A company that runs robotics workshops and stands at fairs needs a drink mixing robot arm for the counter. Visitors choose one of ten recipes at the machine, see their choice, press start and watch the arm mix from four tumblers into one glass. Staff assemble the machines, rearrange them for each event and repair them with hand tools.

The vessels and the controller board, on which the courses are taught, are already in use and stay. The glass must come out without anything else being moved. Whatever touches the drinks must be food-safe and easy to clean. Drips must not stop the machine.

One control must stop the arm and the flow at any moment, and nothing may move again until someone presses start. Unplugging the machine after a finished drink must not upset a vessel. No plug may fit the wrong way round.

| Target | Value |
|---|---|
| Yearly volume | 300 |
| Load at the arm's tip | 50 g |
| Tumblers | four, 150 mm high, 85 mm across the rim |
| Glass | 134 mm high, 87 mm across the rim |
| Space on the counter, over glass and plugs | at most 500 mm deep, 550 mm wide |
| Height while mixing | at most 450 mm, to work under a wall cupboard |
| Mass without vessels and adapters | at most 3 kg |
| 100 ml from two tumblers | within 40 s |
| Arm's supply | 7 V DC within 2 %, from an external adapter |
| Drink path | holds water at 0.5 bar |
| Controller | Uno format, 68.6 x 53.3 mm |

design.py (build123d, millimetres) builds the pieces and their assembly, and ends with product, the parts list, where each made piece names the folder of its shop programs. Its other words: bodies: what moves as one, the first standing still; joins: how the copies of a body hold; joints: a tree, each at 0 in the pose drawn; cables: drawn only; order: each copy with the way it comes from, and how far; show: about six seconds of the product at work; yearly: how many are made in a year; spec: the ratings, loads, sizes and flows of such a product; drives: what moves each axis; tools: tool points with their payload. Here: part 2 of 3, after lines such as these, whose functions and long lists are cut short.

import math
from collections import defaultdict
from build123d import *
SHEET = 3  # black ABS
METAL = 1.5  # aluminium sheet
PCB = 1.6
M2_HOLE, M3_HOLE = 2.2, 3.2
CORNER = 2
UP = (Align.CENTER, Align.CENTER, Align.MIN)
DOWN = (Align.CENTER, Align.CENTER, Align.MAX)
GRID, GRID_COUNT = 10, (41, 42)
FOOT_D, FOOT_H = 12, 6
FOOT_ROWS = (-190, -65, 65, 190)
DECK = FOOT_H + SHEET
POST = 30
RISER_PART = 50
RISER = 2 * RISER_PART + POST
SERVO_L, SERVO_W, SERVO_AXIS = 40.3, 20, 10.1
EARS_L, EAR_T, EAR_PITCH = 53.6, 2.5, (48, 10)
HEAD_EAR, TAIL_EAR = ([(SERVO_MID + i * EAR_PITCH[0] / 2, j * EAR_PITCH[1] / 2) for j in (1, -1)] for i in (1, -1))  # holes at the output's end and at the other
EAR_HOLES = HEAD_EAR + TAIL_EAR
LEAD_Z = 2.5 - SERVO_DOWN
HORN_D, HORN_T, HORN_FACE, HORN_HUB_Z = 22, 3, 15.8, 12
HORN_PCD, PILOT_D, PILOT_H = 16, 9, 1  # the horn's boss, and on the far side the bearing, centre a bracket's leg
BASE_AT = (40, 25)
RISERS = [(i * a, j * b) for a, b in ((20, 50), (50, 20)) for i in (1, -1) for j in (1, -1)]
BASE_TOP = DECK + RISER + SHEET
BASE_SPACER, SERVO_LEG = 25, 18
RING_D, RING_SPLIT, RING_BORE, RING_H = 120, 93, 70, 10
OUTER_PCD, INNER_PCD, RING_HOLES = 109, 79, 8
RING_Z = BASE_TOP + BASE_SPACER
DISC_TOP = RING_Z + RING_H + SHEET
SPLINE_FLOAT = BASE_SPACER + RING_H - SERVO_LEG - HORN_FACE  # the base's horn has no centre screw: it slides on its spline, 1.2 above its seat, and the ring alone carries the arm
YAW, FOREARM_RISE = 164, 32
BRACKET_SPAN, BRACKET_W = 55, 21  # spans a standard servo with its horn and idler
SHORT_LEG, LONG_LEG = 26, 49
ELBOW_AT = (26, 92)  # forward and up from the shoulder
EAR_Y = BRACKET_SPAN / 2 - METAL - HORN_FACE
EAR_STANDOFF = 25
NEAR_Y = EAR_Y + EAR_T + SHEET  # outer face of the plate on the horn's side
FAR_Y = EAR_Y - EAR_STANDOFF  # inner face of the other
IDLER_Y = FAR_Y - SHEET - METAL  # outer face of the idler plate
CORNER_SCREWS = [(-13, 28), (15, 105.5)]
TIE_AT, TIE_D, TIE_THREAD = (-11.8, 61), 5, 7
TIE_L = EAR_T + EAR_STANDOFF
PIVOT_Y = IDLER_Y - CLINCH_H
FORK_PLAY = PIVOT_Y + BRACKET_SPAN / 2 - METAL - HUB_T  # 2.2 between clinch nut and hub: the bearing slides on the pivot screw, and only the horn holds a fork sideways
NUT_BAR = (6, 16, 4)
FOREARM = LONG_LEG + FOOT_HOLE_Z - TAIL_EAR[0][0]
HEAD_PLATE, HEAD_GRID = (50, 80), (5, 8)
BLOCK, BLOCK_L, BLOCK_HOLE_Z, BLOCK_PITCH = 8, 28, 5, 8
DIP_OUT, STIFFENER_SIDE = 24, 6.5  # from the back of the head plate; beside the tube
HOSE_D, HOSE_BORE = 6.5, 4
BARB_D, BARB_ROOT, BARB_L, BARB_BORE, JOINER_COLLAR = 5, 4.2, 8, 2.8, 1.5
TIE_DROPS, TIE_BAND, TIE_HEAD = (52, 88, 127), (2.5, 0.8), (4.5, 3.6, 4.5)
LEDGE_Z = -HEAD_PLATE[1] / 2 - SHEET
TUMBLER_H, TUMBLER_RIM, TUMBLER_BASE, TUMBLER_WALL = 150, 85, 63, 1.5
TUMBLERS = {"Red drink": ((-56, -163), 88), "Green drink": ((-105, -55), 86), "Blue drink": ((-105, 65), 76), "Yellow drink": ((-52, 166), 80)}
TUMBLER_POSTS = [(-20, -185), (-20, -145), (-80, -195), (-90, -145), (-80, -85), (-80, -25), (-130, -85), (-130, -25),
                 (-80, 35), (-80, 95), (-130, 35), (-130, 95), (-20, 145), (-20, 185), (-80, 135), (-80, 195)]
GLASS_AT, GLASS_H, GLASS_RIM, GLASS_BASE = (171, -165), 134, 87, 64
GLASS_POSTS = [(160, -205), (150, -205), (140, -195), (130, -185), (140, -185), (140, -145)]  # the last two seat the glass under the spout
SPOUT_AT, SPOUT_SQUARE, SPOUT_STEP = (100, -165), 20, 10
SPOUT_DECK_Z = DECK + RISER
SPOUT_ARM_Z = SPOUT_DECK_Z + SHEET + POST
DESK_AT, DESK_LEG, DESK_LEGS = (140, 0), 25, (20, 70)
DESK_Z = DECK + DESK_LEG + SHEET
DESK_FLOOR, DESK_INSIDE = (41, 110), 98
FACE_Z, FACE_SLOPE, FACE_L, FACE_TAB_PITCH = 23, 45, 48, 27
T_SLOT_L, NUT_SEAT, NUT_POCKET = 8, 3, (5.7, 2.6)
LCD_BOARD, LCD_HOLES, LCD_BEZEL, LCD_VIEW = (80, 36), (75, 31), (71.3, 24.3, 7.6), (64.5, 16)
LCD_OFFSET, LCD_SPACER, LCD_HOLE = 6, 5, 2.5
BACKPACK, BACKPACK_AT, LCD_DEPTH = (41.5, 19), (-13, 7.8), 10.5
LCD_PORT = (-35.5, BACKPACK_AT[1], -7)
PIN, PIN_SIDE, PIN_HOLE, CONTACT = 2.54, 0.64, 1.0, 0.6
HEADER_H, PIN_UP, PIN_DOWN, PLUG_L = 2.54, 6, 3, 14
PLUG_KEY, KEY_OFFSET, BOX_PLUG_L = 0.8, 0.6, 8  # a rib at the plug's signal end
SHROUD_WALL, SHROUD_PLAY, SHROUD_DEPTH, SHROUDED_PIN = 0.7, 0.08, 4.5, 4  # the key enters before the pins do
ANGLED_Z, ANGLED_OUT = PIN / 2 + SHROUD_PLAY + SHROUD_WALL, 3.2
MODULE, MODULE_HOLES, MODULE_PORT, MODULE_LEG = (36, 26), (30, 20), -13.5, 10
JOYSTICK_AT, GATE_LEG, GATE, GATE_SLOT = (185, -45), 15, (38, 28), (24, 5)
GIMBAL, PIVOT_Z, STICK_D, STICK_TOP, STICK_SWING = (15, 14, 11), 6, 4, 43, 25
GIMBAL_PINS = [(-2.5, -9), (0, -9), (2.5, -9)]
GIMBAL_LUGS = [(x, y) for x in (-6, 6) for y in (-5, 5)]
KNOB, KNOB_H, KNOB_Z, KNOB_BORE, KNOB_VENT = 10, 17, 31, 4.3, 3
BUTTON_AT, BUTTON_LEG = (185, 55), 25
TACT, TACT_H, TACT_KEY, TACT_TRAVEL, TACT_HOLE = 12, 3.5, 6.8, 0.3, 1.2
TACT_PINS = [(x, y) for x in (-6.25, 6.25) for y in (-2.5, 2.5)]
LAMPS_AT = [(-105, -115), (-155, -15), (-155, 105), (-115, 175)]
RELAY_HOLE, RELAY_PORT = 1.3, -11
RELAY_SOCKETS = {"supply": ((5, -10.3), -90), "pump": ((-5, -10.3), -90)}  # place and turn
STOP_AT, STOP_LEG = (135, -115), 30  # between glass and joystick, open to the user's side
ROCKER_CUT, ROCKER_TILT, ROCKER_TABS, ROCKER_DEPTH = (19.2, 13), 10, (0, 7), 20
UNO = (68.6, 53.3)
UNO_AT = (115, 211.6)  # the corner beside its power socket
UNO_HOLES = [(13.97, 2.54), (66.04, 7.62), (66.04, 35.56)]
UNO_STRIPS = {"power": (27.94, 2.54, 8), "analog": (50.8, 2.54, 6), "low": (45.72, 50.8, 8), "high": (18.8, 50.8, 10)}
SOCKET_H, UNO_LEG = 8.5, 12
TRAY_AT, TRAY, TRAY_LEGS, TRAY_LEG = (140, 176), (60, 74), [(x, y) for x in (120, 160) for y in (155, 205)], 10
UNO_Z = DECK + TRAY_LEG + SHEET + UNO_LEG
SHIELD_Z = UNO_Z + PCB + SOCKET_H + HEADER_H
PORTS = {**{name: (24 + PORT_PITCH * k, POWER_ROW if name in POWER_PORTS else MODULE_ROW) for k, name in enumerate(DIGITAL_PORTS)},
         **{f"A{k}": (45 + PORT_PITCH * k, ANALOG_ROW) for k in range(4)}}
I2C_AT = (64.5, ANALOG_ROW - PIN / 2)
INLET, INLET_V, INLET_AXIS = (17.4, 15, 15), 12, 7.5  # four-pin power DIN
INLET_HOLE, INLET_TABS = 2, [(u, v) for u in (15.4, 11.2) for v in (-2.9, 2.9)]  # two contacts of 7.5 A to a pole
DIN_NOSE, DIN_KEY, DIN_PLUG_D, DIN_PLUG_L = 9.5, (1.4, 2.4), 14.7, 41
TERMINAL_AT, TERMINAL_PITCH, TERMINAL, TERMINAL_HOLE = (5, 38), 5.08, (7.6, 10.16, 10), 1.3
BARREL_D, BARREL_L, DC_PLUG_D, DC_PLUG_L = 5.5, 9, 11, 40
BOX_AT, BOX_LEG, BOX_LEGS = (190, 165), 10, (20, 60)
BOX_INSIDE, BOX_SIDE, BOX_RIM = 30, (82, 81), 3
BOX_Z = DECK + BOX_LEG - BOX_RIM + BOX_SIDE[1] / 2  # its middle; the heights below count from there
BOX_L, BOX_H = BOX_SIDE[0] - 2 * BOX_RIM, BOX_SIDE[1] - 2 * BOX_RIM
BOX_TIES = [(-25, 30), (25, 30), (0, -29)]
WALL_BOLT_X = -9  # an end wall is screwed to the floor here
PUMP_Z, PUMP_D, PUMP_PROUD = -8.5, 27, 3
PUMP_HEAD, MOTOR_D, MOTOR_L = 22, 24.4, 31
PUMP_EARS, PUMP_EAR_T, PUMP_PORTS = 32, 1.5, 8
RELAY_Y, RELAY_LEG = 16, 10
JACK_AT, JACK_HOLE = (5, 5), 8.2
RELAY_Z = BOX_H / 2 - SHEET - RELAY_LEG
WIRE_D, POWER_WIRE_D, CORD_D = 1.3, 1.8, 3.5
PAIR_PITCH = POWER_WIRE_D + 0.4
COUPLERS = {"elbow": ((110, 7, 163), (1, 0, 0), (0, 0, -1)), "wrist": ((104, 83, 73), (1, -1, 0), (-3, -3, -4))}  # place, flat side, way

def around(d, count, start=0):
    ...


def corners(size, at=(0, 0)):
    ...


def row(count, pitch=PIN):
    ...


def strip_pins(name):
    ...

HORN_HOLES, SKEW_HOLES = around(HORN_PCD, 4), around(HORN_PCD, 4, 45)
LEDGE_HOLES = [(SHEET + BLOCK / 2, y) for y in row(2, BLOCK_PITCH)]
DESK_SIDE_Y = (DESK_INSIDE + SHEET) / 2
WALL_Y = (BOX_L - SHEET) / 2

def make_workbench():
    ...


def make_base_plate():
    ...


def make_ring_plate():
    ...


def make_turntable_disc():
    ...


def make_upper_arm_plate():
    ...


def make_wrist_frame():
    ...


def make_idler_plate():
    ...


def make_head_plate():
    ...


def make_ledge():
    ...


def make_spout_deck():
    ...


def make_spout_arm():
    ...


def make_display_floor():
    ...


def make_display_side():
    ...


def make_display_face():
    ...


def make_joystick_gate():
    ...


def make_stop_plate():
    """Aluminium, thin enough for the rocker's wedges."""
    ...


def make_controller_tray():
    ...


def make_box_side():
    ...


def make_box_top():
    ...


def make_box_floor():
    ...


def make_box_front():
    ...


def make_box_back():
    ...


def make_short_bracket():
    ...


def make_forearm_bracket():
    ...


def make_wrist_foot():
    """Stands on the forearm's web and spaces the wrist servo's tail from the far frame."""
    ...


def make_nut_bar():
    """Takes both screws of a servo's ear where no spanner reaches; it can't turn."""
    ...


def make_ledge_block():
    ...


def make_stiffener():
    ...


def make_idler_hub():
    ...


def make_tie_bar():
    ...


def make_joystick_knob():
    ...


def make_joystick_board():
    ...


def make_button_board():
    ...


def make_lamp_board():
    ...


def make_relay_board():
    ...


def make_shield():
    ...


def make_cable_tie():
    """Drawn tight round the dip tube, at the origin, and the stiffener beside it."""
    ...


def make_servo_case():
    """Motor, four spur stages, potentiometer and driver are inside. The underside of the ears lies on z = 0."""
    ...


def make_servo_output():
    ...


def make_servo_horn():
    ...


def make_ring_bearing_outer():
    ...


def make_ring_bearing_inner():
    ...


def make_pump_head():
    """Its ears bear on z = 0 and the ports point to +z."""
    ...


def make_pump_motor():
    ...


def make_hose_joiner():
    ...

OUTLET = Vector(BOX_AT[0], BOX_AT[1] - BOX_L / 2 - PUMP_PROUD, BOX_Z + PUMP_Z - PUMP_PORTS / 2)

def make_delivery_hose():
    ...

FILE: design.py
def make_lead_coupler():
    with BuildPart() as coupler:
        Box(PIN, 3 * PIN, 2 * PLUG_L)
        with Locations((0, 0, -4)):
            Box(PIN + 1.4, 3 * PIN + 1.4, PLUG_L, align=UP)  # the socket's shroud
    return coupler.part


def make_controller():
    with BuildPart() as controller:
        with BuildSketch():
            RectangleRounded(*UNO, CORNER, align=(Align.MIN, Align.MIN))
        extrude(amount=PCB)
        with Locations(*UNO_HOLES):
            Hole(M3_HOLE / 2)
        for name, (u, v, count) in UNO_STRIPS.items():
            with Locations((u + PIN * (count - 1) / 2, v, PCB)):
                Box(PIN * count, PIN, SOCKET_H, align=UP)
            with Locations(*[(u, v, PCB + SOCKET_H) for u, v in strip_pins(name)]):
                Box(CONTACT, CONTACT, PIN_UP + 1, align=DOWN, mode=Mode.SUBTRACT)
        for (u, v), size in (((4.5, 9), (12, 9, 10.9)), ((3.5, 38), (9, 8, 4)), ((46, 20), (9, 9, 1.2)), ((20, 36), (10, 5.5, 2)), ((22, 12), (6.5, 6.5, 6)), ((33, 27), (11, 4.5, 3.5))):
            with Locations((u, v, PCB)):  # power and mini USB sockets, processor, serial bridge, capacitor, crystal
                Box(*size, align=UP)
    return controller.part


def din_nose():
    """The power plug's nose with its keyway; no barrel socket takes it."""
    with BuildSketch() as nose:
        Circle(DIN_NOSE / 2)
        with Locations((DIN_NOSE / 2, 0)):
            Rectangle(*DIN_KEY, mode=Mode.SUBTRACT)
    return nose.sketch


def make_inlet_socket():
    nose = din_nose()
    with BuildPart() as socket:
        Box(*INLET, align=(Align.MIN, Align.CENTER, Align.MIN))
        with BuildSketch(Plane((0, 0, INLET_AXIS), x_dir=(0, 0, 1), z_dir=(1, 0, 0))):
            add(nose)
        extrude(amount=BARREL_L + 1, mode=Mode.SUBTRACT)
        with Locations(*INLET_TABS):
            Box(0.5, 1.8, 3.5, align=DOWN)
    return socket.part


def make_inlet_plug():
    nose = din_nose()
    with BuildPart() as body:
        Cylinder(DIN_PLUG_D / 2, DIN_PLUG_L - 12, align=UP)
        fillet(body.edges().filter_by(GeomType.CIRCLE), 1.5)
        Cylinder(3.5, DIN_PLUG_L, align=UP)
        extrude(nose, amount=-BARREL_L)
    return body.part


def make_terminal_block():
    with BuildPart() as block:
        Box(*TERMINAL, align=UP)
        for y in row(2, TERMINAL_PITCH):
            with Locations((0, y, 0)):
                Cylinder(0.5, 3.8, align=DOWN)
            with Locations((0, y, TERMINAL[2])):
                Hole(1.7, 1.5)
            with Locations((-TERMINAL[0] / 2, y, 4)):
                Box(6, 3, 3, mode=Mode.SUBTRACT)
    return block.part


def make_dc_plug():
    with BuildPart() as body:
        Cylinder(DC_PLUG_D / 2, DC_PLUG_L - 5, align=UP)
        fillet(body.edges().filter_by(GeomType.CIRCLE), 1.5)
        Cylinder(2.5, DC_PLUG_L, align=UP)
        Cylinder(BARREL_D / 2, BARREL_L, align=DOWN)
    return body.part


def make_panel_jack():
    with BuildPart() as jack:
        Cylinder(5, 2, align=UP)
        Cylinder(4, 8, align=DOWN)
        Cylinder(3.25, 9, align=DOWN)
        with Locations(*[(x, 0, -9) for x in row(2, 6)]):
            Box(0.5, 2, 4, align=DOWN)
        with Locations((0, 0, 2)):
            Hole(BARREL_D / 2, BARREL_L + 1)
    return jack.part


def make_lcd_board():
    with BuildPart() as board:
        Box(*LCD_BOARD, PCB, align=DOWN)
        with Locations(*corners(LCD_HOLES)):
            Hole(LCD_HOLE / 2)
        Box(*LCD_BEZEL, align=UP)
        with Locations((0, 0, LCD_BEZEL[2])):
            Box(*LCD_VIEW, 3, align=DOWN, mode=Mode.SUBTRACT)
        with Locations((*BACKPACK_AT, -PCB)):  # the I2C backpack
            Box(*BACKPACK, HEADER_H + PCB, align=DOWN)
        with Locations((BACKPACK_AT[0] + 7, BACKPACK_AT[1] - 1, -LCD_DEPTH)):  # its contrast trimmer faces the housing's open back
            Box(6.5, 6.5, 5, align=UP)
            Cylinder(1.8, 0.8, mode=Mode.SUBTRACT)
        with Locations(LCD_PORT):
            with Locations((4, 0, 0)):
                Box(HEADER_H, 4 * PIN, 2.6)
            with GridLocations(0, PIN, 1, 4):
                with Locations((-PIN_UP, 0, 0)):
                    Box(9, PIN_SIDE, PIN_SIDE, align=(Align.MIN, Align.CENTER, Align.CENTER))
    return board.part


def make_lcd_screen():
    with BuildPart() as screen:
        with Locations((0, 0, LCD_BEZEL[2] - 3)):
            Box(*LCD_VIEW, 2.5, align=UP)
        with Locations((0, 0, LCD_BEZEL[2] - 0.5)):
            with GridLocations(3.55, 5.95, 16, 2):
                Box(2.95, 5.55, 0.2, align=UP)
    return screen.part


def make_joystick_gimbal():
    with BuildPart() as gimbal:
        Box(*GIMBAL, align=UP)
        with Locations((0, GIMBAL_PINS[0][1] + 0.25, 0)):
            Box(10, 3.5, GIMBAL[2], align=UP)  # potentiometer
        with Locations((GIMBAL[0] / 2, 0, 0)):
            Box(3.5, 10, GIMBAL[2], align=(Align.MIN, Align.CENTER, Align.MIN))  # that of the cross axis, which the gate locks
        with Locations(Location((0, GIMBAL_PINS[0][1] - 1.5, PIVOT_Z), (90, 0, 0)), Location((GIMBAL[0] / 2 + 3.5, 0, PIVOT_Z), (0, 90, 0))):
            Cylinder(2, 0.5, align=UP)  # their rotors' hubs
        for swing in (-STICK_SWING, 0, STICK_SWING):
            with Locations(Location((0, 0, PIVOT_Z), (0, swing, 0))):
                Box(STICK_D, STICK_D + 0.2, GIMBAL[2], align=UP, mode=Mode.SUBTRACT)
        with Locations(Location((0, 0, PIVOT_Z), (90, 0, 0))):
            Cylinder(3.05, 10.1, mode=Mode.SUBTRACT)
        with Locations(*GIMBAL_PINS, *GIMBAL_LUGS):
            Box(PIN_SIDE, PIN_SIDE, PIN_DOWN, align=DOWN)
    return gimbal.part


def make_joystick_stick():
    with BuildPart() as stick:
        with Locations((0, 0, PIVOT_Z)):
            Cylinder(3, 10, rotation=(90, 0, 0))
            Cylinder(STICK_D / 2, STICK_TOP - PIVOT_Z, align=UP)
    return stick.part


def make_start_switch():
    with BuildPart() as body:
        Box(TACT, TACT, TACT_H, align=UP)
        with Locations(*[(x, y, TACT_H) for x, y in corners((9, 9))]):
            Cylinder(0.8, 0.3, align=UP)
        with Locations((0, 0, TACT_H)):
            Hole(TACT_KEY / 2 + 0.05, 1.5 + TACT_TRAVEL)
        with Locations(*[(x, y, 1.3) for x, y in TACT_PINS]):
            Box(0.6, 1, 4.8, align=DOWN)
    return body.part


def make_start_key():
    with BuildPart() as key:
        with Locations((0, 0, TACT_H - 1.5)):
            Cylinder(TACT_KEY / 2, 3, align=UP)
        chamfer(key.edges().group_by(Axis.Z)[-1], 0.2)
    return key.part


def make_stop_switch():
    length, width = ROCKER_CUT
    with BuildPart() as housing:
        Box(21, 15, 2, align=UP)
        Box(length - 0.2, width - 0.2, 12.5, align=DOWN)
        with BuildSketch(Plane.XZ):
            Polygon((length / 2 - 0.2, -METAL), (length / 2 - 0.2, -8), (length / 2 + 0.5, -METAL), align=None)
            mirror(about=Plane.YZ)
        extrude(amount=3, both=True)
        with Locations((0, 0, -4.5)):
            Box(17, 11.2, 8, align=UP, mode=Mode.SUBTRACT)
        with Locations(Location((0, 0, 0.5), (90, 0, 0))):
            Cylinder(0.65, 12.2, mode=Mode.SUBTRACT)
        with Locations(*[(x, 0, -12.5) for x in ROCKER_TABS]):
            Box(0.8, 4.8, ROCKER_DEPTH - 12.5, align=DOWN)
    return housing.part


def make_stop_rocker():
    with BuildPart() as rocker:
        with BuildSketch(Plane.XZ):
            with Locations(Location((0, 0.5), ROCKER_TILT)):
                Circle(8.3)
                Polygon((-9, -2), (9, -2), (9, 3.2), (0, 1.6), (-9, 3.2), align=None, mode=Mode.INTERSECT)
        extrude(amount=5.5, both=True)
        with Locations(Location((0, 0, 0.5), (90, 0, 0))):
            Cylinder(0.6, 12.1)
    return rocker.part


# ================================================================ where every copy stands, and the order in which it goes in
PLACES, BODIES, JOINS = defaultdict(list), defaultdict(list), []
FLIP = Rot(180, 0, 0)
ABOVE, BELOW = (0, 0, 1), (0, 0, -1)


def fit(piece, *places, body="frame"):
    """Adds copies of a piece and gives their names."""
    first = len(PLACES[piece])
    PLACES[piece] += places
    names = [f"{piece}-{first + k + 1}" for k in range(len(places))]
    BODIES[body] += names
    return names


def spots(frame, points, z=0, turn=Location()):
    return [frame * Pos(x, y, z) * turn for x, y in points]


def point(frame, x=0, y=0, z=0):
    return (frame * Pos(x, y, z)).position


def way(frame, x=0, y=0, z=1):
    return (point(frame, x, y, z) - frame.position).normalized()


def step(names, direction=ABOVE, travel=30):
    return {"put": names, "from": direction, "travel": travel}


def put(piece, *places, body="frame", sense=1, travel=15, join=None):
    """A step in which new copies come in along their own axis."""
    names = fit(piece, *places, body=body)
    if join:
        JOINS.extend([name, *join] for name in names)
    return step(names, way(places[0], z=sense), travel)


def group(name, steps, direction=ABOVE, travel=60):
    return [{"group": name, "steps": steps}, step(["@" + name], direction, travel)]


def link(name, steps, joint, side, out):
    """A link that is slid into its fork off centre, and then pushed sideways until the horn's boss is in the leg."""
    return [{"group": name, "steps": steps}, {"put": ["@" + name], "path": [way(joint, 0, side, 0) * (FORK_PLAY + PILOT_H) / 2, out]}]


WORLD = Location()
TOP = Pos(0, 0, DECK)


def posts(length, points):
    """Standoffs on the workbench, screwed from below."""
    return [put(f"Standoff {length}", *spots(TOP, points)), put("Screw M3x8", *spots(TOP, points, -SHEET, FLIP))]


def stud_legs(points):
    return [put("Stud standoff 10", *spots(TOP, points)), put("Nut M3", *spots(TOP, points, -SHEET, FLIP))]


# ---- workbench
ORDER = [put("Workbench", Pos(0, 0, FOOT_H))]
ORDER += [put("Rubber foot", *[Pos(x, y, FOOT_H) for x in FOOT_ROWS for y in FOOT_ROWS], sense=-1, join=("Workbench-1", "glue"))]
ORDER += posts(POST, TUMBLER_POSTS + GLASS_POSTS)

# ---- joint frames: x forward, y along a pitch axis
BASE = Pos(*BASE_AT, 0)
TURNTABLE = BASE * Pos(0, 0, DISC_TOP) * Rot(0, 0, YAW)
SHOULDER = TURNTABLE * Pos(0, 0, SHORT_LEG)
ELBOW = SHOULDER * Pos(ELBOW_AT[0], 0, ELBOW_AT[1])
FOREARM_LINE = ELBOW * Rot(0, -FOREARM_RISE, 0)
WRIST = FOREARM_LINE * Pos(FOREARM, 0, 0)
HEAD = WRIST * Rot(0, FOREARM_RISE, 0)
ON_EDGE = Rot(90, 0, 0)  # stands a plate in the arm's plane, from y = 0 to -y
TO_HORN = Rot(-90, 0, 0)  # z along +y


def servo_at(joint):
    return joint * Pos(0, EAR_Y, 0) * TO_HORN


def new_servo(case, output, fixed, moving, kind="Servo"):
    return step(fit(kind + " case", case, body=fixed) + fit(kind + " output", output, body=moving), way(case), 45)


def horn(output, moving, sense=1):
    return put("Servo horn", output, body=moving, sense=sense)


def bracket_with_idler(name, piece, frame, height, moving, fixed):
    """A U bracket with its idler hub screwed inside the far leg, where the bearing centres it."""
    hub = frame * Pos(0, METAL - BRACKET_SPAN / 2, height) * TO_HORN
    bearing = hub * Pos(0, 0, -PILOT_H)
    bracket = put(piece, frame, body=moving)
    seat = put("Idler hub", hub, body=moving)
    rings = fit("Idler bearing outer", bearing, body=moving) + fit("Idler bearing inner", bearing, body=fixed)
    JOINS.append([rings[0], seat["put"][0], "press"])
    return [bracket, *group(name + " hub", [seat, step(rings, way(hub), 10)], way(hub), 10), put("Hub screw", *spots(hub, HORN_HOLES, -METAL, FLIP), body=moving)]


# ---- axis 1: the ring carries and centres the disc, the horn's boss sits in the disc, and the servo is screwed down last, where its spline has put it
BASE_SERVO = BASE * Pos(0, 0, BASE_TOP + SERVO_LEG) * Rot(0, 0, 180)
BASE_OUTPUT = BASE * Pos(0, 0, BASE_TOP + SERVO_LEG) * Rot(0, 0, YAW + 45)
RING = BASE * Pos(0, 0, RING_Z)
ORDER += group("base", [
    put("Base plate", BASE * Pos(0, 0, BASE_TOP - SHEET)),
    put("Stud standoff 30", *spots(BASE, RISERS, DECK + 2 * RISER_PART), sense=-1),
    put("Screw M3x8", *spots(BASE, RISERS, BASE_TOP)),
    put("Standoff 25", *spots(BASE, around(OUTER_PCD, RING_HOLES), BASE_TOP)),
    put("Screw M3x8", *spots(BASE, around(OUTER_PCD, RING_HOLES), BASE_TOP - SHEET, FLIP)),
    *group("base drive", [
        new_servo(BASE_SERVO, BASE_OUTPUT, "frame", "turntable"),
        put("Standoff 18", *spots(BASE_SERVO, EAR_HOLES, -SERVO_LEG), sense=-1, travel=30),
        put("Button screw M3x8", *spots(BASE_SERVO, EAR_HOLES, EAR_T))], travel=45),
    step(fit("Ring bearing outer", RING) + fit("Ring bearing inner", RING * Rot(0, 0, YAW), body="turntable")),
    put("Countersunk screw M3x16", *spots(RING, around(OUTER_PCD, RING_HOLES // 2, 45), RING_H), travel=20),
    put("Ring plate", RING * Pos(0, 0, RING_H)),
    put("Screw M3x20", *spots(RING, around(OUTER_PCD, RING_HOLES // 2), RING_H + SHEET), travel=25),
    *group("turntable", [
        put("Turntable disc", TURNTABLE * Pos(0, 0, -SHEET), body="turntable"),
        horn(BASE_OUTPUT * Pos(0, 0, SPLINE_FLOAT), "turntable", sense=-1),
        *group("shoulder bracket", bracket_with_idler("shoulder", "Short bracket", TURNTABLE, SHORT_LEG, "turntable", "upper arm"), travel=20),
        put("Screw M2x8", *spots(TURNTABLE, SKEW_HOLES, METAL), body="turntable")], travel=30),
    put("Screw M3x8", *spots(TURNTABLE, around(INNER_PCD, RING_HOLES)), body="turntable"),
    put("Screw M3x8", *spots(BASE_SERVO, EAR_HOLES, -SERVO_LEG - SHEET, FLIP)),
    put("Stud standoff 50", *spots(BASE, RISERS, DECK + RISER_PART), sense=-1),
    put("Standoff 50", *spots(BASE, RISERS, DECK), sense=-1)])
ORDER += [put("Screw M3x8", *spots(BASE, RISERS, FOOT_H, FLIP))]


def close_joint(output, moving, fixed):
    """The screws that fix a bracket on the horn, and the pin on which its bearing floats."""
    return [put("Horn screw", output * Pos(0, 0, HORN_FACE + PILOT_H), body=moving),
            put("Screw M2x5", *spots(output, HORN_HOLES, HORN_FACE + METAL), body=moving),
            put("Pivot screw", output * Pos(0, 0, PIVOT_Y - EAR_Y) * FLIP, body=fixed)]


def near_ears(servo, holes, body):
    return put("Screw M3x10", *spots(servo, holes, NEAR_Y - EAR_Y), body=body)


def far_ears(servo, holes, body):
    return put("Screw M3x10", *spots(servo, holes, IDLER_Y - EAR_Y, FLIP), body=body)


def spaced_ear(servo, holes, body):
    return [put("Standoff 25", *spots(servo, holes, -EAR_STANDOFF), body=body, sense=-1, travel=30), near_ears(servo, holes, body)]


def barred_ear(servo, holes, body):
    return [put("Nut bar", servo * Pos(holes[0][0], 0, -NUT_BAR[2]), body=body, sense=-1, travel=30), near_ears(servo, holes, body)]


def idler(name, servo, holes, body):
    """An idler plate, bolted to the far plate while that still lies open."""
    plate = servo * Pos(0, 0, IDLER_Y - EAR_Y)
    first = put("Idler plate", plate, body=body)
    return [*group(name, [first, put("Clinch nut", plate * FLIP, body=body, join=(first["put"][0], "press"))], way(servo, z=-1), 15),
            far_ears(servo, holes, body), put("Lock nut M3", *spots(servo, holes, FAR_Y - EAR_Y), body=body, travel=6)]


def arm_plate(y):
    """An upper arm plate with its two corner screws, their heads outward."""
    plate = SHOULDER * Pos(0, y, 0) * ON_EDGE
    toward_horn, toward_idler = spots(plate, CORNER_SCREWS, 0, FLIP), spots(plate, CORNER_SCREWS, SHEET)
    heads, nuts = (toward_horn, toward_idler) if y > 0 else (toward_idler, toward_horn)
    return [put("Upper arm plate", plate, body="upper arm"), put("Screw M2x6", *heads, body="upper arm"), put("Lock nut M2", *nuts, body="upper arm")]


def from_behind(item):
    return {**item, "from": -item["from"]}


# ---- axis 2
SHOULDER_SERVO, SHOULDER_OUTPUT = servo_at(SHOULDER * Rot(0, 90, 0)), servo_at(SHOULDER)
ELBOW_SERVO, ELBOW_OUTPUT = servo_at(ELBOW), servo_at(FOREARM_LINE)
TIE = SHOULDER * Pos(TIE_AT[0], FAR_Y, TIE_AT[1]) * TO_HORN
ORDER += link("upper arm", [
    *arm_plate(NEAR_Y),
    from_behind(new_servo(SHOULDER_SERVO, SHOULDER_OUTPUT, "upper arm", "turntable", "Shoulder servo")),
    from_behind(new_servo(ELBOW_SERVO, ELBOW_OUTPUT, "upper arm", "forearm")),
    *spaced_ear(SHOULDER_SERVO, HEAD_EAR, "upper arm"), *barred_ear(SHOULDER_SERVO, TAIL_EAR, "upper arm"),
    *spaced_ear(ELBOW_SERVO, HEAD_EAR, "upper arm"), *barred_ear(ELBOW_SERVO, TAIL_EAR, "upper arm"),
    put("Tie bar", TIE, body="upper arm", sense=-1, travel=35),
    put("Screw M3x8", TIE * Pos(0, 0, TIE_L + SHEET), body="upper arm"),
    *group("far plate", [
        *arm_plate(FAR_Y),
        *idler("shoulder idler", SHOULDER_SERVO, TAIL_EAR, "upper arm"), *idler("elbow idler", ELBOW_SERVO, TAIL_EAR, "upper arm")], way(TIE, z=-1), 20),
    put("Screw M3x8", TIE * Pos(0, 0, -SHEET) * FLIP, body="upper arm"),
    far_ears(SHOULDER_SERVO, HEAD_EAR, "upper arm"), far_ears(ELBOW_SERVO, HEAD_EAR, "upper arm"),
    horn(SHOULDER_OUTPUT, "turntable"), horn(ELBOW_OUTPUT, "forearm")], SHOULDER, -1, way(SHOULDER, 1, 0, 0) * 90)
ORDER += close_joint(SHOULDER_OUTPUT, "turntable", "upper arm")

# ---- axis 3
FOREARM_WEB = FOREARM_LINE * Pos(LONG_LEG, 0, 0) * Rot(0, -90, 0)
FOOT = FOREARM_LINE * Pos(LONG_LEG, 0, 0) * Rot(0, 90, 0)
WRIST_SERVO, WRIST_OUTPUT = servo_at(WRIST), servo_at(HEAD)
ORDER += link("forearm", [
    *bracket_with_idler("elbow", "Forearm bracket", FOREARM_WEB, LONG_LEG, "forearm", "upper arm"),
    *group("wrist drive", [
        put("Wrist frame", WRIST * Pos(0, NEAR_Y, 0) * ON_EDGE, body="forearm"),
        from_behind(new_servo(WRIST_SERVO, WRIST_OUTPUT, "forearm", "head")),
        *barred_ear(WRIST_SERVO, HEAD_EAR, "forearm"),
        put("Wrist foot", FOOT, body="forearm", sense=-1),
        near_ears(WRIST_SERVO, TAIL_EAR, "forearm"),
        *group("far frame", [put("Wrist frame", WRIST * Pos(0, FAR_Y, 0) * ON_EDGE, body="forearm"), *idler("wrist idler", WRIST_SERVO, HEAD_EAR, "forearm")], way(WRIST_SERVO, z=-1), 20),
        far_ears(WRIST_SERVO, TAIL_EAR, "forearm"),
        horn(WRIST_OUTPUT, "head")], way(FOOT), 20),
    put("Screw M2x6", *spots(FOREARM_WEB, HORN_HOLES, METAL), body="forearm")], ELBOW, 1, way(ELBOW) * 50)
ORDER += close_joint(ELBOW_OUTPUT, "forearm", "upper arm")

# ---- axis 4 and the dip tube
HEAD_WEB = HEAD * Pos(SHORT_LEG, 0, 0) * Rot(0, -90, 0)
HEAD_FACE = HEAD * Location(Plane((SHORT_LEG, 0, 0), x_dir=(0, 1, 0), z_dir=(1, 0, 0)))
LEDGE = HEAD * Pos(SHORT_LEG, 0, LEDGE_Z)
DIP = LEDGE * Pos(DIP_OUT, 0, 0)
STIFFENER = DIP * Pos(0, STIFFENER_SIDE, 0)
ORDER += link("head", [
    *bracket_with_idler("wrist", "Short bracket", HEAD_WEB, SHORT_LEG, "head", "forearm"),
    put("Head plate", HEAD_FACE, body="head"),
    put("Screw M2x8", *spots(HEAD_WEB, SKEW_HOLES, METAL), body="head"),
    put("Lock nut M2", *spots(HEAD_FACE, SKEW_HOLES, SHEET, Rot(0, 0, 30)), body="head"),
    step(fit("Ledge block", LEDGE * Pos(SHEET, 0, SHEET), body="head"), way(HEAD_FACE), 15),
    put("Screw M3x8", *spots(HEAD_FACE, [(x, BLOCK_HOLE_Z - HEAD_PLATE[1] / 2) for x in row(2, 2 * GRID)], 0, FLIP), body="head"),
    put("Ledge", LEDGE, body="head", sense=-1),
    put("Screw M3x8", *spots(LEDGE, LEDGE_HOLES, 0, FLIP), body="head")], WRIST, 1, way(WRIST, 0, 0, -1) * 90)
ORDER += close_joint(WRIST_OUTPUT, "head", "forearm")
ORDER += [  # for washing, rod and tube come off together, ties and all: one screw, and a pull off the barb
    put("Stiffener", STIFFENER * FLIP * Rot(0, 0, 30), body="head"),
    put("Screw M3x8", STIFFENER * Pos(0, 0, SHEET), body="head"),
    put("Hose joiner", DIP * Pos(0, 0, SHEET), body="head"),
    put("Dip tube", DIP * FLIP, body="head", join=("Hose joiner-1", "press")),  # a hose is only pushed over its barb
    {"put": (TIES := fit("Cable tie", *[DIP * Pos(0, 0, -LEDGE_Z - drop) for drop in TIE_DROPS], body="head")), "in_place": "tied"}]
JOINS += [[tie, held, how] for tie in TIES for held, how in (("Dip tube-1", "clamp"), ("Stiffener-1", "tie"))]  # each tie is ratcheted tight round both

# ---- spout stand
SPOUT = Pos(*SPOUT_AT, 0)
SPOUT_TOP = corners((SPOUT_SQUARE, SPOUT_SQUARE), (SPOUT_STEP, 0))
SPOUT_LEGS = corners((SPOUT_SQUARE, SPOUT_SQUARE), SPOUT_AT)
ORDER += [*posts(RISER_PART, SPOUT_LEGS), put("Stud standoff 50", *spots(TOP, SPOUT_LEGS, RISER_PART)), put("Stud standoff 30", *spots(TOP, SPOUT_LEGS, 2 * RISER_PART))]
ORDER += group("spout deck", [
    put("Spout deck", SPOUT * Pos(0, 0, SPOUT_DECK_Z)),
    put("Standoff 30", *spots(SPOUT, SPOUT_TOP, SPOUT_DECK_Z + SHEET)),
    put("Screw M3x8", *spots(SPOUT, SPOUT_TOP, SPOUT_DECK_Z, FLIP))])
ORDER += [
    put("Screw M3x8", *spots(TOP, SPOUT_LEGS, RISER + SHEET)),
    put("Spout arm", SPOUT * Pos(0, 0, SPOUT_ARM_Z)),
    put("Screw M3x8", *spots(SPOUT, SPOUT_TOP, SPOUT_ARM_Z + SHEET))]


def port(piece, place, board):
    """A step that solders a header on a board; it names the pins first."""
    pins = put(piece + " pins", place, join=(board, "solder"))
    both = pins["put"] + fit(piece + " bar", place)
    JOINS.append([*both, "press"])
    return pins | {"put": both}


def plug_in(piece, place, socket):
    return put(piece, place, join=(socket, "press"))  # contact springs hold a plug, and it pulls off by hand


def angled_port(frame, board, x=MODULE_PORT):
    """Solders an angled header on a module and gives the steps and the place of its plug."""
    pins = port("Angled header", frame * Pos(x, 0, 0), board)
    mouth = frame * Pos(x - ANGLED_OUT, 0, ANGLED_Z) * Rot(0, -90, 0)
    return pins, plug_in("Lead plug", mouth, pins["put"][0]), mouth


# ---- lamps
LAMP_PLUGS = []
for k, at in enumerate(LAMPS_AT):
    lamp = TOP * Pos(*at, MODULE_LEG + PCB)
    ORDER += posts(MODULE_LEG, corners(MODULE_HOLES, at)[1::2])
    board = put("Lamp board", lamp * Pos(0, 0, -PCB))
    pins, lamp_plug, mouth = angled_port(lamp, board["put"][0])
    ORDER += [*group(f"lamp {k + 1}", [board, pins], travel=15), put("Screw M3x6", *spots(lamp, corners(MODULE_HOLES)[1::2])), lamp_plug]
    LAMP_PLUGS.append(mouth)

# ---- joystick
JOYSTICK = TOP * Pos(*JOYSTICK_AT, MODULE_LEG + PCB)
ORDER += posts(MODULE_LEG, corners(MODULE_HOLES, JOYSTICK_AT))
pins, joystick_plug, JOYSTICK_PLUG = angled_port(JOYSTICK, "Joystick board-1")
ORDER += group("joystick", [
    put("Joystick board", JOYSTICK * Pos(0, 0, -PCB)), pins,
    step(fit("Joystick gimbal", JOYSTICK) + fit("Joystick stick", JOYSTICK, body="stick"))], travel=15)
ORDER += [
    put("Stud standoff 15", *spots(JOYSTICK, corners(MODULE_HOLES))),
    put("Joystick gate", JOYSTICK * Pos(0, 0, GATE_LEG), travel=35),
    put("Screw M3x8", *spots(JOYSTICK, corners(MODULE_HOLES), GATE_LEG + SHEET)),
    put("Joystick knob", JOYSTICK * Pos(0, 0, KNOB_Z), body="stick", join=("Joystick stick-1", "glue")), joystick_plug]
JOINS.append(["Joystick gimbal-1", "Joystick board-1", "solder"])

# ---- start button
BUTTON = TOP * Pos(*BUTTON_AT, BUTTON_LEG + PCB)
BUTTON_PORT = BUTTON * Pos(MODULE_PORT, 0, -PCB) * FLIP
BUTTON_PLUG = BUTTON_PORT * Pos(0, 0, HEADER_H)
ORDER += posts(BUTTON_LEG, corners(MODULE_HOLES, BUTTON_AT))
ORDER += group("button", [
    put("Button board", BUTTON * Pos(0, 0, -PCB)),
    step(fit("Start switch", BUTTON) + fit("Start key", BUTTON, body="start key")),
    pins := port("Port header", BUTTON_PORT, "Button board-1"), plug_in("Lead plug", BUTTON_PLUG, pins["put"][0])], travel=30)
ORDER += [put("Screw M3x6", *spots(BUTTON, corners(MODULE_HOLES)))]
JOINS.append(["Start switch-1", "Button board-1", "solder"])

# ---- stop
STOP = TOP * Pos(*STOP_AT, STOP_LEG + METAL)
ORDER += posts(STOP_LEG, corners(MODULE_HOLES, STOP_AT))
ORDER += group("stop", [put("Stop plate", STOP * Pos(0, 0, -METAL)), step(fit("Stop switch", STOP) + fit("Stop rocker", STOP, body="rocker"), ABOVE, 25)], travel=30)
ORDER += [put("Screw M3x6", *spots(STOP, corners(MODULE_HOLES)))]
JOINS.append(["Stop switch-1", "Stop plate-1", "snap"])

# ---- display
DESK = Pos(*DESK_AT, DESK_Z)
FACE = DESK * Pos(0, 0, FACE_Z) * Rot(0, FACE_SLOPE, 0) * Rot(0, 0, 90)
LCD = FACE * Pos(LCD_OFFSET, 0, -SHEET - LCD_SPACER)
LCD_PINS = LCD * Pos(*LCD_PORT) * Rot(0, -90, 0)
DESK_BOLTS = [(0, DESK_SIDE_Y), (0, -DESK_SIDE_Y)]
ORDER += group("display", [
    put("Display floor", DESK * Pos(0, 0, -SHEET)),
    put("Standoff 25", *spots(DESK, corners(DESK_LEGS), -SHEET - DESK_LEG), sense=-1),
    put("Screw M3x8", *spots(DESK, corners(DESK_LEGS))),
    *group("display front", [
        put("Display face", FACE * Pos(0, 0, -SHEET)),
        put("Screw M2x12", *spots(FACE, corners(LCD_HOLES, (LCD_OFFSET, 0))), travel=20),
        put("Display spacer", *spots(LCD, corners(LCD_HOLES)), sense=-1),
        step(fit("Display module", LCD) + fit("Display screen", LCD), way(LCD, z=-1), 20),
        put("Lock nut M2", *spots(LCD, corners(LCD_HOLES), -PCB, FLIP)),
        put("Display side", DESK * Pos(0, -DESK_INSIDE / 2, 0) * ON_EDGE),
        put("Display side", DESK * Pos(0, DESK_INSIDE / 2 + SHEET, 0) * ON_EDGE, sense=-1)], travel=20),
    *[step(fit("Nut M3", DESK * Pos(x, y, NUT_SEAT) * Rot(0, 0, 30)), (0, math.copysign(1, y), 0), 10) for x, y in DESK_BOLTS],
    put("Screw M3x10", *spots(DESK, DESK_BOLTS, -SHEET, FLIP))], travel=80)
ORDER += [put("Screw M3x8", *spots(TOP, corners(DESK_LEGS, DESK_AT), -SHEET, FLIP))]

# ---- controller and shield
CONTROLLER = Pos(*UNO_AT, UNO_Z) * Rot(0, 0, -90)
SHIELD = CONTROLLER * Pos(0, 0, SHIELD_Z + PCB - UNO_Z)

USED_PORTS = {"base": "D3", "shoulder": "D5", "elbow": "D6", "wrist": "D9", "relay": "D10", "lamp 1": "D4", "lamp 2": "D7", "lamp 3": "D8", "lamp 4": "D12", "button": "D2", "joystick": "A0"}
SHIELD_PLUGS = {use: SHIELD * Pos(*PORTS[name], HEADER_H) for use, name in USED_PORTS.items()}
I2C_PLUG = SHIELD * Pos(*I2C_AT, HEADER_H)
INLET_PLUG = SHIELD * Pos(0, INLET_V, INLET_AXIS) * Rot(0, -90, 0)
ORDER += stud_legs(TRAY_LEGS)
ORDER += group("tray", [
    put("Controller tray", TOP * Pos(*TRAY_AT, TRAY_LEG)),
    put("Standoff 12", *spots(CONTROLLER, UNO_HOLES, -UNO_LEG)),
    put("Screw M3x8", *spots(CONTROLLER, UNO_HOLES, -UNO_LEG - SHEET, FLIP))], travel=20)
ORDER += [put("Screw M3x8", *spots(TOP, TRAY_LEGS, TRAY_LEG + SHEET)), put("Controller", CONTROLLER), put("Screw M3x6", *spots(CONTROLLER, UNO_HOLES, PCB))]
ORDER += group("shield", [
    put("Shield", SHIELD * Pos(0, 0, -PCB)),
    *(STRIPS := [port(f"Strip {n}", SHIELD * Pos(u + PIN * (n - 1) / 2, v, -PCB) * Rot(0, 0, 90) * FLIP, "Shield-1") for u, v, n in UNO_STRIPS.values()]),
    *(HEADERS := {name: port("Port header", SHIELD * Pos(*at, 0), "Shield-1") for name, at in PORTS.items()}).values(),
    port("I2C header", SHIELD * Pos(*I2C_AT, 0), "Shield-1"),
    put("Inlet socket", SHIELD * Pos(0, INLET_V, 0), join=("Shield-1", "solder")),
    put("Terminal block", SHIELD * Pos(*TERMINAL_AT, 0), join=("Shield-1", "solder"))], travel=20)
JOINS += [[strip["put"][0], "Controller-1", "press"] for strip in STRIPS]  # the shield too is only plugged
ORDER += [plug_in("Lead plug", SHIELD_PLUGS[use], HEADERS[name]["put"][0]) for use, name in USED_PORTS.items()]
ORDER += [plug_in("I2C plug", I2C_PLUG, "I2C header pins-1"), plug_in("Inlet plug", INLET_PLUG, "Inlet socket-1")]

# ---- pump box
BOX = Pos(*BOX_AT, BOX_Z)
FRONT = BOX * Pos(0, -BOX_L / 2, 0) * ON_EDGE  # outer faces of the end walls, z pointing out
BACK = BOX * Pos(0, BOX_L / 2, 0) * Rot(0, 0, 180) * ON_EDGE
SIDE = BOX * Rot(0, 0, 90) * ON_EDGE
PUMP = FRONT * Pos(0, PUMP_Z, 0)
JACK = BACK * Pos(-JACK_AT[0], JACK_AT[1], 0)
RELAY_BACK = BOX * Pos(0, RELAY_Y, RELAY_Z) * Rot(0, 0, -90)  # the board hangs with its parts downward
RELAY = RELAY_BACK * FLIP * Pos(0, 0, PCB)
SOCKETS = {use: RELAY * Pos(*at, 0) * Rot(0, 0, turn) for use, (at, turn) in RELAY_SOCKETS.items()}
BOX_PLUGS = {use: socket * Pos(0, 0, HEADER_H) for use, socket in SOCKETS.items()}
PUMP_BOLTS = [(0, y) for y in row(2, PUMP_EARS)]


def wall_bolt(end):
    """The nut and screw that hold an end wall upright on the floor."""
    foot = BOX * Pos(WALL_BOLT_X, end * WALL_Y, -BOX_H / 2)
    return [step(fit("Nut M3", foot * Pos(0, 0, SHEET + NUT_SEAT) * Rot(0, 0, 30)), (0, end, 0), 10), put("Screw M3x10", foot * FLIP)]


pins, relay_plug, RELAY_PLUG = angled_port(RELAY_BACK, "Relay board-1", RELAY_PORT)
BOX_HEADERS = {use: port("Box header", socket, "Relay board-1") for use, socket in SOCKETS.items()}
ORDER += group("pump box", [
    put("Box floor", BOX * Pos(0, 0, -BOX_H / 2)),
    put("Stud standoff 10", *spots(TOP, corners(BOX_LEGS, BOX_AT)), sense=-1),
    put("Screw M3x8", *spots(TOP, corners(BOX_LEGS, BOX_AT), BOX_LEG + SHEET)),
    *group("pump wall", [
        put("Box front", FRONT * Pos(0, 0, -SHEET)),
        step(fit("Pump head", PUMP) + fit("Pump motor", PUMP), way(PUMP), 60),
        put("Square nut M2", *spots(PUMP, PUMP_BOLTS, -SHEET, FLIP), travel=60),
        put("Screw M2x8", *spots(PUMP, PUMP_BOLTS, PUMP_EAR_T))], travel=20),
    *wall_bolt(-1),
    *group("back wall", [
        put("Box back", BOX * Pos(0, BOX_L / 2, 0) * ON_EDGE),
        put("Pump jack", JACK, travel=20),
        put("Jack nut", JACK * Pos(0, 0, -SHEET) * FLIP)], travel=20),
    *wall_bolt(1),
    *group("box top", [
        put("Box top", BOX * Pos(0, 0, BOX_H / 2 - SHEET)),
        put("Standoff 10", *spots(RELAY_BACK, corners(MODULE_HOLES)), sense=-1),
        put("Screw M3x8", *spots(RELAY_BACK, corners(MODULE_HOLES), RELAY_LEG + SHEET)),
        *group("relay", [put("Relay board", RELAY_BACK * FLIP), pins, *BOX_HEADERS.values()], BELOW, 20),
        put("Screw M3x6", *spots(RELAY, corners(MODULE_HOLES)))], ABOVE, 35),
    *[plug_in("Box plug", BOX_PLUGS[use], header["put"][0]) | {"travel": SHROUD_DEPTH + 1} for use, header in BOX_HEADERS.items()],  # through the open sides
    put("Box side", SIDE * Pos(0, 0, -BOX_INSIDE / 2 - SHEET), sense=-1),
    put("Standoff 30", *spots(SIDE, BOX_TIES, -BOX_INSIDE / 2), travel=35),
    put("Screw M3x8", *spots(SIDE, BOX_TIES, -BOX_INSIDE / 2 - SHEET, FLIP)),
    put("Box side", SIDE * Pos(0, 0, BOX_INSIDE / 2)),
    put("Screw M3x8", *spots(SIDE, BOX_TIES, BOX_INSIDE / 2 + SHEET))], travel=100)
PUMP_PLUG = JACK * Pos(0, 0, 2)
ORDER += [put("Nut M3", *spots(TOP, corners(BOX_LEGS, BOX_AT), -SHEET, FLIP)), relay_plug, plug_in("Power plug", PUMP_PLUG, "Pump jack-1")]
JOINS += [["Delivery hose-1", "Pump head-1", "press"], ["Delivery hose-1", "Spout arm-1", "press"]]
ORDER += [{"put": fit("Delivery hose", WORLD), "in_place": "threaded"}]

COUPLER = {use: Location(Plane(at, x_dir=flat, z_dir=along)) for use, (at, flat, along) in COUPLERS.items()}  # a servo's plug in its extension lead
ORDER += [step(fit("Lead coupler", *COUPLER.values()), (1, 0, 0), 10)]

for name, (at, level) in TUMBLERS.items():
    tumbler = put("Tumbler", TOP * Pos(*at, 0), join=("Workbench-1", "rests"))
    ORDER += group(name.lower(), [tumbler, put(name, TOP * Pos(*at, 0), travel=TUMBLER_H)], travel=POST + 2)
    JOINS.append([name + "-1", tumbler["put"][0], "rests"])
ORDER += group("served", [put("Glass", TOP * Pos(*GLASS_AT, 0)), put("Mixed drink", TOP * Pos(*GLASS_AT, 0), travel=GLASS_H)], (1, 0, 0), 100)
JOINS += [["Glass-1", "Workbench-1", "rests"], ["Mixed drink-1", "Glass-1", "rests"]]


# ================================================================ hose and leads
def on(body, frame, *points):
    """Stops of a cable in a frame: x, y, z, and after them a direction where one is set."""
    return [(body, point(frame, *p[:3]), way(frame, *p[3:]) if p[3:] else None) for p in points]


def loose(*points):
    return on("frame", WORLD, *points)


def course(start, middle, end):
    """Points and directions of a cable between two mouths. A mouth is a body and a frame whose z points out of it."""
    stops = [(start[0], start[1].position, way(start[1])), *middle, (end[0], end[1].position, -way(end[1]))]
    points = [p for _, p, _ in stops]
    smooth = [((b - a).normalized() * (c - b).length + (c - b).normalized() * (b - a).length).normalized() for a, b, c in zip(points, points[1:], points[2:])]
    return [[body, p, free if fixed is None else fixed] for (body, p, fixed), free in zip(stops, [None, *smooth, None])]


def wire(d, finish, start, middle, end):
    return {"d": d, "finish": finish, "through": course(start, middle, end)}


def lead(colours, start, middle, end):
    """A flat lead. Its strands lie side by side, twist over the last few stops and fan out to each mouth's pitch."""
    through = course(start, middle, end)
    across = [way(start[1], 0, 1, 0)]
    for (_, _, before), (_, _, after) in zip(through, through[1:]):
        across.append(across[-1] - (before + after) * (across[-1].dot(after) / (1 + before.dot(after))))
    wanted = way(end[1], 0, 1, 0)
    twist = math.degrees(math.atan2(across[-1].cross(wanted).dot(through[-1][2]), across[-1].dot(wanted)))
    shares = [min(1, max(0, (k - len(middle) + 4) / 4)) for k in range(len(through))]
    across = [side.rotate(Axis((0, 0, 0), stop[2]), twist * share) for side, stop, share in zip(across, through, shares)]
    pitches = [start[2], *[WIRE_D] * len(middle), end[2]]
    return [{"d": WIRE_D, "finish": colour + " plastic", "through": [[body, p + side * pitch * k, direction] for (body, p, direction), side, pitch in zip(through, across, pitches)]}
            for k, colour in zip(row(len(colours), 1), colours)]


def tail(plug_frame, length=PLUG_L):
    return "frame", plug_frame * Pos(0, 0, length), PIN


def servo_exit(body, servo):
    return body, servo * Pos(SERVO_AXIS - 1, 0, LEAD_Z) * Rot(0, 90, 0), WIRE_D


def lug(frame, x, z):
    return "frame", frame * Pos(x, 0, z) * FLIP


def pole(use, k):
    return "frame", BOX_PLUGS[use] * Pos(0, row(2)[k], BOX_PLUG_L)


def clamp(k):
    return "frame", SHIELD * Pos(TERMINAL_AT[0] - 1, TERMINAL_AT[1] + row(2, TERMINAL_PITCH)[k], 4) * Rot(0, -90, 0)


def under_bench(down, up, *between):
    """From one slot of the workbench to another, beneath it; the lead turns toward +x."""
    low, bend = 1.5, 5
    (x0, y0), (x1, y1) = down, up
    return loose((x0, y0, DECK + 1, *BELOW), (x0, y0, low + bend, *BELOW), (x0 + bend, y0, low, 1, 0, 0), *[(*p, low) for p in between],
                 (x1 - bend, y1, low, 1, 0, 0), (x1, y1, low + bend, *ABOVE), (x1, y1, DECK + 1, *ABOVE))


def to_terminal(k):
    """A stop wire's way beneath the workbench, and up round its back edge."""
    x, end = 126 + PAIR_PITCH * k, clamp(k)[1].position
    return [(x, -60, 1.5, 0, 1, 0), (x, 110, 1.5, 0, 1, 0), (end.X, 212, 1.5, 0, 1, 0), (end.X, 232, 27, *ABOVE), (end.X, 214, end.Z, 0, -1, 0)]


def to_shield(colours, start, use, first, *points):
    """A lead that ends in its plug on the shield."""
    return lead(colours, start, first + loose(*points) + on("frame", SHIELD_PLUGS[use], (0, 0, PLUG_L + 5, *BELOW)), tail(SHIELD_PLUGS[use]))


SERVO_LEAD, MODULE_LEAD, I2C_LEAD = ("black", "black", "white"), ("black", "#d8203c", "white"), ("black", "#d8203c", "#f0d020", "white")
PUMP_LUG_Z = PUMP_PROUD - PUMP_HEAD - MOTOR_L - 3
# Rail 7 V within 2 %, 10 A: adapter, power DIN inlet and a 5 A slow fuse on the shield, which a suppressor diode blows on a wrong voltage or polarity; then terminal block, stop rocker,
#   and back through a 1.1 A resettable fuse each to the four servo ports and the relay's coil on D10, a pin that the bootloader leaves alone.
#   Each servo has its driver and potentiometer inside and draws 0.5 A running, 2.5 A stalled (2.6 the shoulder's): base on D3, shoulder on D5, elbow on D6, wrist on D9.
# Rail 5 V, 0.3 A: the controller's regulator, fed ahead of the stop through a fuse and a diode. Behind a fuse of their own: lamps on D4, D7, D8 and D12, start button on D2, joystick on A0, display on I2C.
# Rail 6 V, 1 A: second adapter, barrel jack in the pump box, resettable fuse, the relay's contact, pump. Only the controller pulls the relay's coil: priming is an entry in the recipe menu.
# The stop rocker opens the 7 V of the servos and of that coil: the arm goes slack and the pump stands, whatever is pressed. There are no brakes and no fan.
#   The controller runs on, reads the stop on D11, keeps its pose and ends all pulses. Closing the rocker moves nothing: only the start button does, and the tube is lifted out before the base turns.
#   Each cycle ends with the tube parked just over the blue tumbler's floor, so that the arm has 3 mm to sink when it is unplugged.
CABLES = [
    wire(HOSE_D, "#eceef4 plastic", ("head", DIP * Pos(0, 0, SHEET + JOINER_COLLAR)), [
        *on("head", HEAD, (50, 0, -31.5, *ABOVE), (44, 0, -17, -1, 0, 1), (27, 0, 0, -1, 0, 1), (17, 0, 10, -1, 0, 1)),
        *on("forearm", ELBOW, (6, -5, 52, -5, 0, -3)), *on("upper arm", SHOULDER, (3.5, -5, 121), (-8.3, -5, 100), (-7.5, -5, 79), (-5.8, -5, 62, -0.1, 0, -1), (-13, -5, 45)),
        *on("turntable", WORLD, (84, 18, 223)), *loose((116, 12, 187), (120, 12, 166), (115, 13, 141), (101, 17, 115), (96, 20, 90), (101, 20, 66), (108, 26, 42), (118, 48, 21), (138, 70, 16),
               (161, 83, 29), (180, 95, 44), (OUTLET.X, 117, OUTLET.Z + PUMP_PORTS, 0, 1, 0))], ("frame", PUMP * Pos(0, PUMP_PORTS / 2, PUMP_PROUD))),
    *to_shield(SERVO_LEAD, servo_exit("frame", BASE_SERVO), "base", [],
               (22, 25, 134.5), (18, 22, 126), (31, 13, 113), (45, 4, 88), (61, 5, 65), (80, 18, 46), (100, 48, 32), (110, 92, 42), (130, 118, 62), (139, 139, 78)),
    *to_shield(SERVO_LEAD, servo_exit("upper arm", SHOULDER_SERVO), "shoulder",
               on("upper arm", SHOULDER, (0, -13.3, -17), (0, -5.8, -21), (-4, 2.2, -21), (-13, 5.2, -19)) + on("turntable", SHOULDER, (-26, -6, -19)),
               (98, 46, 184.5), (109, 55, 167), (118, 69, 138), (121, 80, 104), (117, 86, 72), (117, 97, 59), (130, 118, 72), (139, 146, 87)),
    *lead(SERVO_LEAD, servo_exit("upper arm", ELBOW_SERVO), [
        *on("upper arm", ELBOW, (16, -13.8, 0), (20.5, -8.8, -4), (18, -5.8, -13), (4, 0, -19), (-15, 3, -27), (-30, 3, -38), (-52, 5, -53)),
        *on("turntable", WORLD, (84, 7, 222)), *loose((104, 5, 197))], tail(COUPLER["elbow"] * FLIP)),
    *to_shield(MODULE_LEAD, tail(COUPLER["elbow"]), "elbow", [], (111, 7, 134), (116, 16, 114), (106, 36, 70), (102, 60, 46), (110, 102, 56), (130, 127, 81), (140, 152, 93)),
    *lead(SERVO_LEAD, servo_exit("forearm", WRIST_SERVO), [
        *on("forearm", WRIST, (14.5, -12.3, 0, 1, 0.6, 0.1), (19.5, -8.8, 6.5, 0, 0.2, 1), (12, -7.8, 13, -1, 0.2, 0), (0, 0, 12.5), (-14, 6, 13), (-38, 5, 14), (-54, 4, 10)), *on("forearm", FOREARM_LINE, (26, 4, -1), (21, 5, -11)),
        *on("upper arm", SHOULDER, (10, 8, 59), (-4, 8.5, 54), (-30, 7, 44)), *on("turntable", WORLD, (98, 19, 231)),
        *loose((126, 44, 193), (131, 58, 166), (127, 79, 124), (119, 94, 99))], tail(COUPLER["wrist"] * FLIP)),
    *to_shield(MODULE_LEAD, tail(COUPLER["wrist"]), "wrist", [], (88, 66, 52), (82, 68, 40), (88, 92, 36), (105, 124, 56), (114, 156, 82), (130, 176, 90)),
    *to_shield(MODULE_LEAD, tail(LAMP_PLUGS[0]), "lamp 1", loose((-155, -109, 21)) + under_bench((-165, -105), (15, 45), (-130, -97), (-20, 36)),
               (21, 48, 17), (34, 75, 14), (66, 112, 22), (102, 130, 46), (130, 131, 58), (146, 137, 76), (151, 149, 83)),
    *to_shield(MODULE_LEAD, tail(LAMP_PLUGS[1]), "lamp 2", under_bench((-195, -15), (-15, 75), (-165, -10), (-80, 40), (-45, 66)),
               (-10, 77, 16.5), (-2, 90, 13), (10, 123, 15), (32, 149, 24), (65, 156, 38), (98, 165, 58), (122, 170, 75), (143, 170, 79)),
    *to_shield(MODULE_LEAD, tail(LAMP_PLUGS[2]), "lamp 3", under_bench((-195, 105), (75, 165), (-165, 108), (40, 160)),
               (80, 166, 24), (100, 172, 58), (122, 175, 78), (143, 174, 80)),
    *to_shield(MODULE_LEAD, tail(LAMP_PLUGS[3]), "lamp 4", loose((-158, 170, 20)) + under_bench((-165, 165), (105, 195), (-130, 167), (62, 178), (84, 190)),
               (106, 195, 34), (112, 192, 62), (126, 190, 82), (145, 189, 82)),
    *to_shield(MODULE_LEAD, tail(BUTTON_PLUG), "button", [], (177, 55, 12, 1, 0, 0), (184, 63, 12), (182, 78, 12), (175, 96, 18), (169, 108, 42), (167, 122, 64), (162, 137, 76)),
    *to_shield(MODULE_LEAD, tail(JOYSTICK_PLUG), "joystick", loose((146, -45, 21.5, -1, 0, 0)) + under_bench((135, -45), (165, 105), (152, -30), (147, 88)),
               (165, 105, 18), (161, 111, 42), (150, 115, 70), (139, 120, 90), (133, 133, 99), (129, 152, 95)),
    *to_shield(MODULE_LEAD, tail(RELAY_PLUG), "relay", [], (181, 222, 84, -1, 0, 0), (160, 213, 88), (144, 195, 91), (138, 185, 85)),
    *lead(I2C_LEAD, tail(LCD_PINS, PIN_UP), [*on("frame", LCD_PINS, (0, -1.2, PLUG_L + 9, *ABOVE)), *loose(  # soldered to the display's pins
        (135, -70, 38), (129, -66, 26), (122, -50, 27), (124, -10, 27), (124, 35, 28), (124, 60, 34), (125, 76, 62), (126, 100, 76), (122, 124, 83), (124, 140, 85)),
        *on("frame", I2C_PLUG, (0, 0, PLUG_L + 8, *BELOW))], tail(I2C_PLUG)),
    wire(POWER_WIRE_D, "#d8203c plastic", lug(STOP, ROCKER_TABS[0], -ROCKER_DEPTH), loose((135, -107, 7.5, 0, 1, -1.2), (133, -94, 1.5, -0.2, 1, 0), *to_terminal(0)), clamp(0)),
    wire(POWER_WIRE_D, "#d8203c plastic", lug(STOP, ROCKER_TABS[1], -ROCKER_DEPTH), loose((138.3, -110, 13.5, -1, 1.3, -0.6), (135, -103.2, 7.5, -0.1, 1, -1.25), (135.5, -92, 1.8, 0, 1, 0), *to_terminal(1)), clamp(1)),
    wire(WIRE_D, "black plastic", lug(JACK, 3, -13), on("frame", BOX, (4, 18.5, 4)), pole("supply", 0)),
    wire(WIRE_D, "#d8203c plastic", lug(JACK, -3, -13), on("frame", BOX, (9, 16, 3)), pole("supply", 1)),
    wire(WIRE_D, "black plastic", lug(PUMP, 8, PUMP_LUG_Z), on("frame", BOX, (12, 22, -2)), pole("pump", 0)),
    wire(WIRE_D, "#d8203c plastic", lug(PUMP, -8, PUMP_LUG_Z), on("frame", BOX, (-3, 22, -6), (8, 21, -1)), pole("pump", 1)),
    wire(CORD_D, "black rubber", tail(INLET_PLUG, DIN_PLUG_L), loose((133, 277, 46), (138, 301, 14)), ("frame", Pos(146, 335, CORD_D / 2) * ON_EDGE)),  # to the 7 V adapter
    wire(CORD_D, "black rubber", tail(PUMP_PLUG, DC_PLUG_L), loose((196, 272, 52), (200, 298, 16)), ("frame", Pos(206, 335, CORD_D / 2) * ON_EDGE)),  # to the 6 V adapter
]

if __name__ == "__main__":
    def copies(piece, shape):
        return [place * shape for place in PLACES[piece]]

    assembly = Compound(children=[
        *copies("Workbench", make_workbench()),  # Workbench
        *copies("Base plate", make_base_plate()),  # Base plate
        *copies("Ring plate", make_ring_plate()),  # Ring plate
        *copies("Turntable disc", make_turntable_disc()),  # Turntable disc
        *copies("Short bracket", make_short_bracket()),  # Short bracket
        *copies("Upper arm plate", make_upper_arm_plate()),  # Upper arm plate
        *copies("Tie bar", make_tie_bar()),  # Tie bar
        *copies("Idler plate", make_idler_plate()),  # Idler plate
        *copies("Idler hub", make_idler_hub()),  # Idler hub
        *copies("Forearm bracket", make_forearm_bracket()),  # Forearm bracket
        *copies("Wrist foot", make_wrist_foot()),  # Wrist foot
        *copies("Wrist frame", make_wrist_frame()),  # Wrist frame
        *copies("Nut bar", make_nut_bar()),  # Nut bar
        *copies("Head plate", make_head_plate()),  # Head plate
        *copies("Ledge block", make_ledge_block()),  # Ledge block
        *copies("Ledge", make_ledge()),  # Ledge
        *copies("Stiffener", make_stiffener()),  # Stiffener
        *copies("Spout deck", make_spout_deck()),  # Spout deck
        *copies("Spout arm", make_spout_arm()),  # Spout arm
        *copies("Display floor", make_display_floor()),  # Display floor
        *copies("Display side", make_display_side()),  # Display side
        *copies("Display face", make_display_face()),  # Display face
        *copies("Joystick board", make_joystick_board()),  # Joystick board
        *copies("Joystick gate", make_joystick_gate()),  # Joystick gate
        *copies("Joystick knob", make_joystick_knob()),  # Joystick knob
        *copies("Button board", make_button_board()),  # Button board
        *copies("Stop plate", make_stop_plate()),  # Stop plate
        *copies("Lamp board", make_lamp_board()),  # Lamp board
        *copies("Controller tray", make_controller_tray()),  # Controller tray
        *copies("Shield", make_shield()),  # Shield
        *copies("Box side", make_box_side()),  # Box side
        *copies("Box top", make_box_top()),  # Box top
        *copies("Box floor", make_box_floor()),  # Box floor
        *copies("Box front", make_box_front()),  # Box front
        *copies("Box back", make_box_back()),  # Box back
        *copies("Relay board", make_relay_board()),  # Relay board
        *copies("Servo case", make_servo_case()),  # Servo case
        *copies("Servo output", make_servo_output()),  # Servo output
        *copies("Shoulder servo case", make_servo_case()),  # Shoulder servo case
        *copies("Shoulder servo output", make_servo_output()),  # Shoulder servo output
        *copies("Servo horn", make_servo_horn()),  # Servo horn
        *copies("Ring bearing outer", make_ring_bearing_outer()),  # Ring bearing outer
        *copies("Ring bearing inner", make_ring_bearing_inner()),  # Ring bearing inner
        *copies("Pump head", make_pump_head()),  # Pump head
        *copies("Pump motor", make_pump_motor()),  # Pump motor
        *copies("Hose joiner", make_hose_joiner()),  # Hose joiner
        *copies("Delivery hose", make_delivery_hose()),  # Delivery hose
        *copies("Cable tie", make_cable_tie()),  # Cable tie
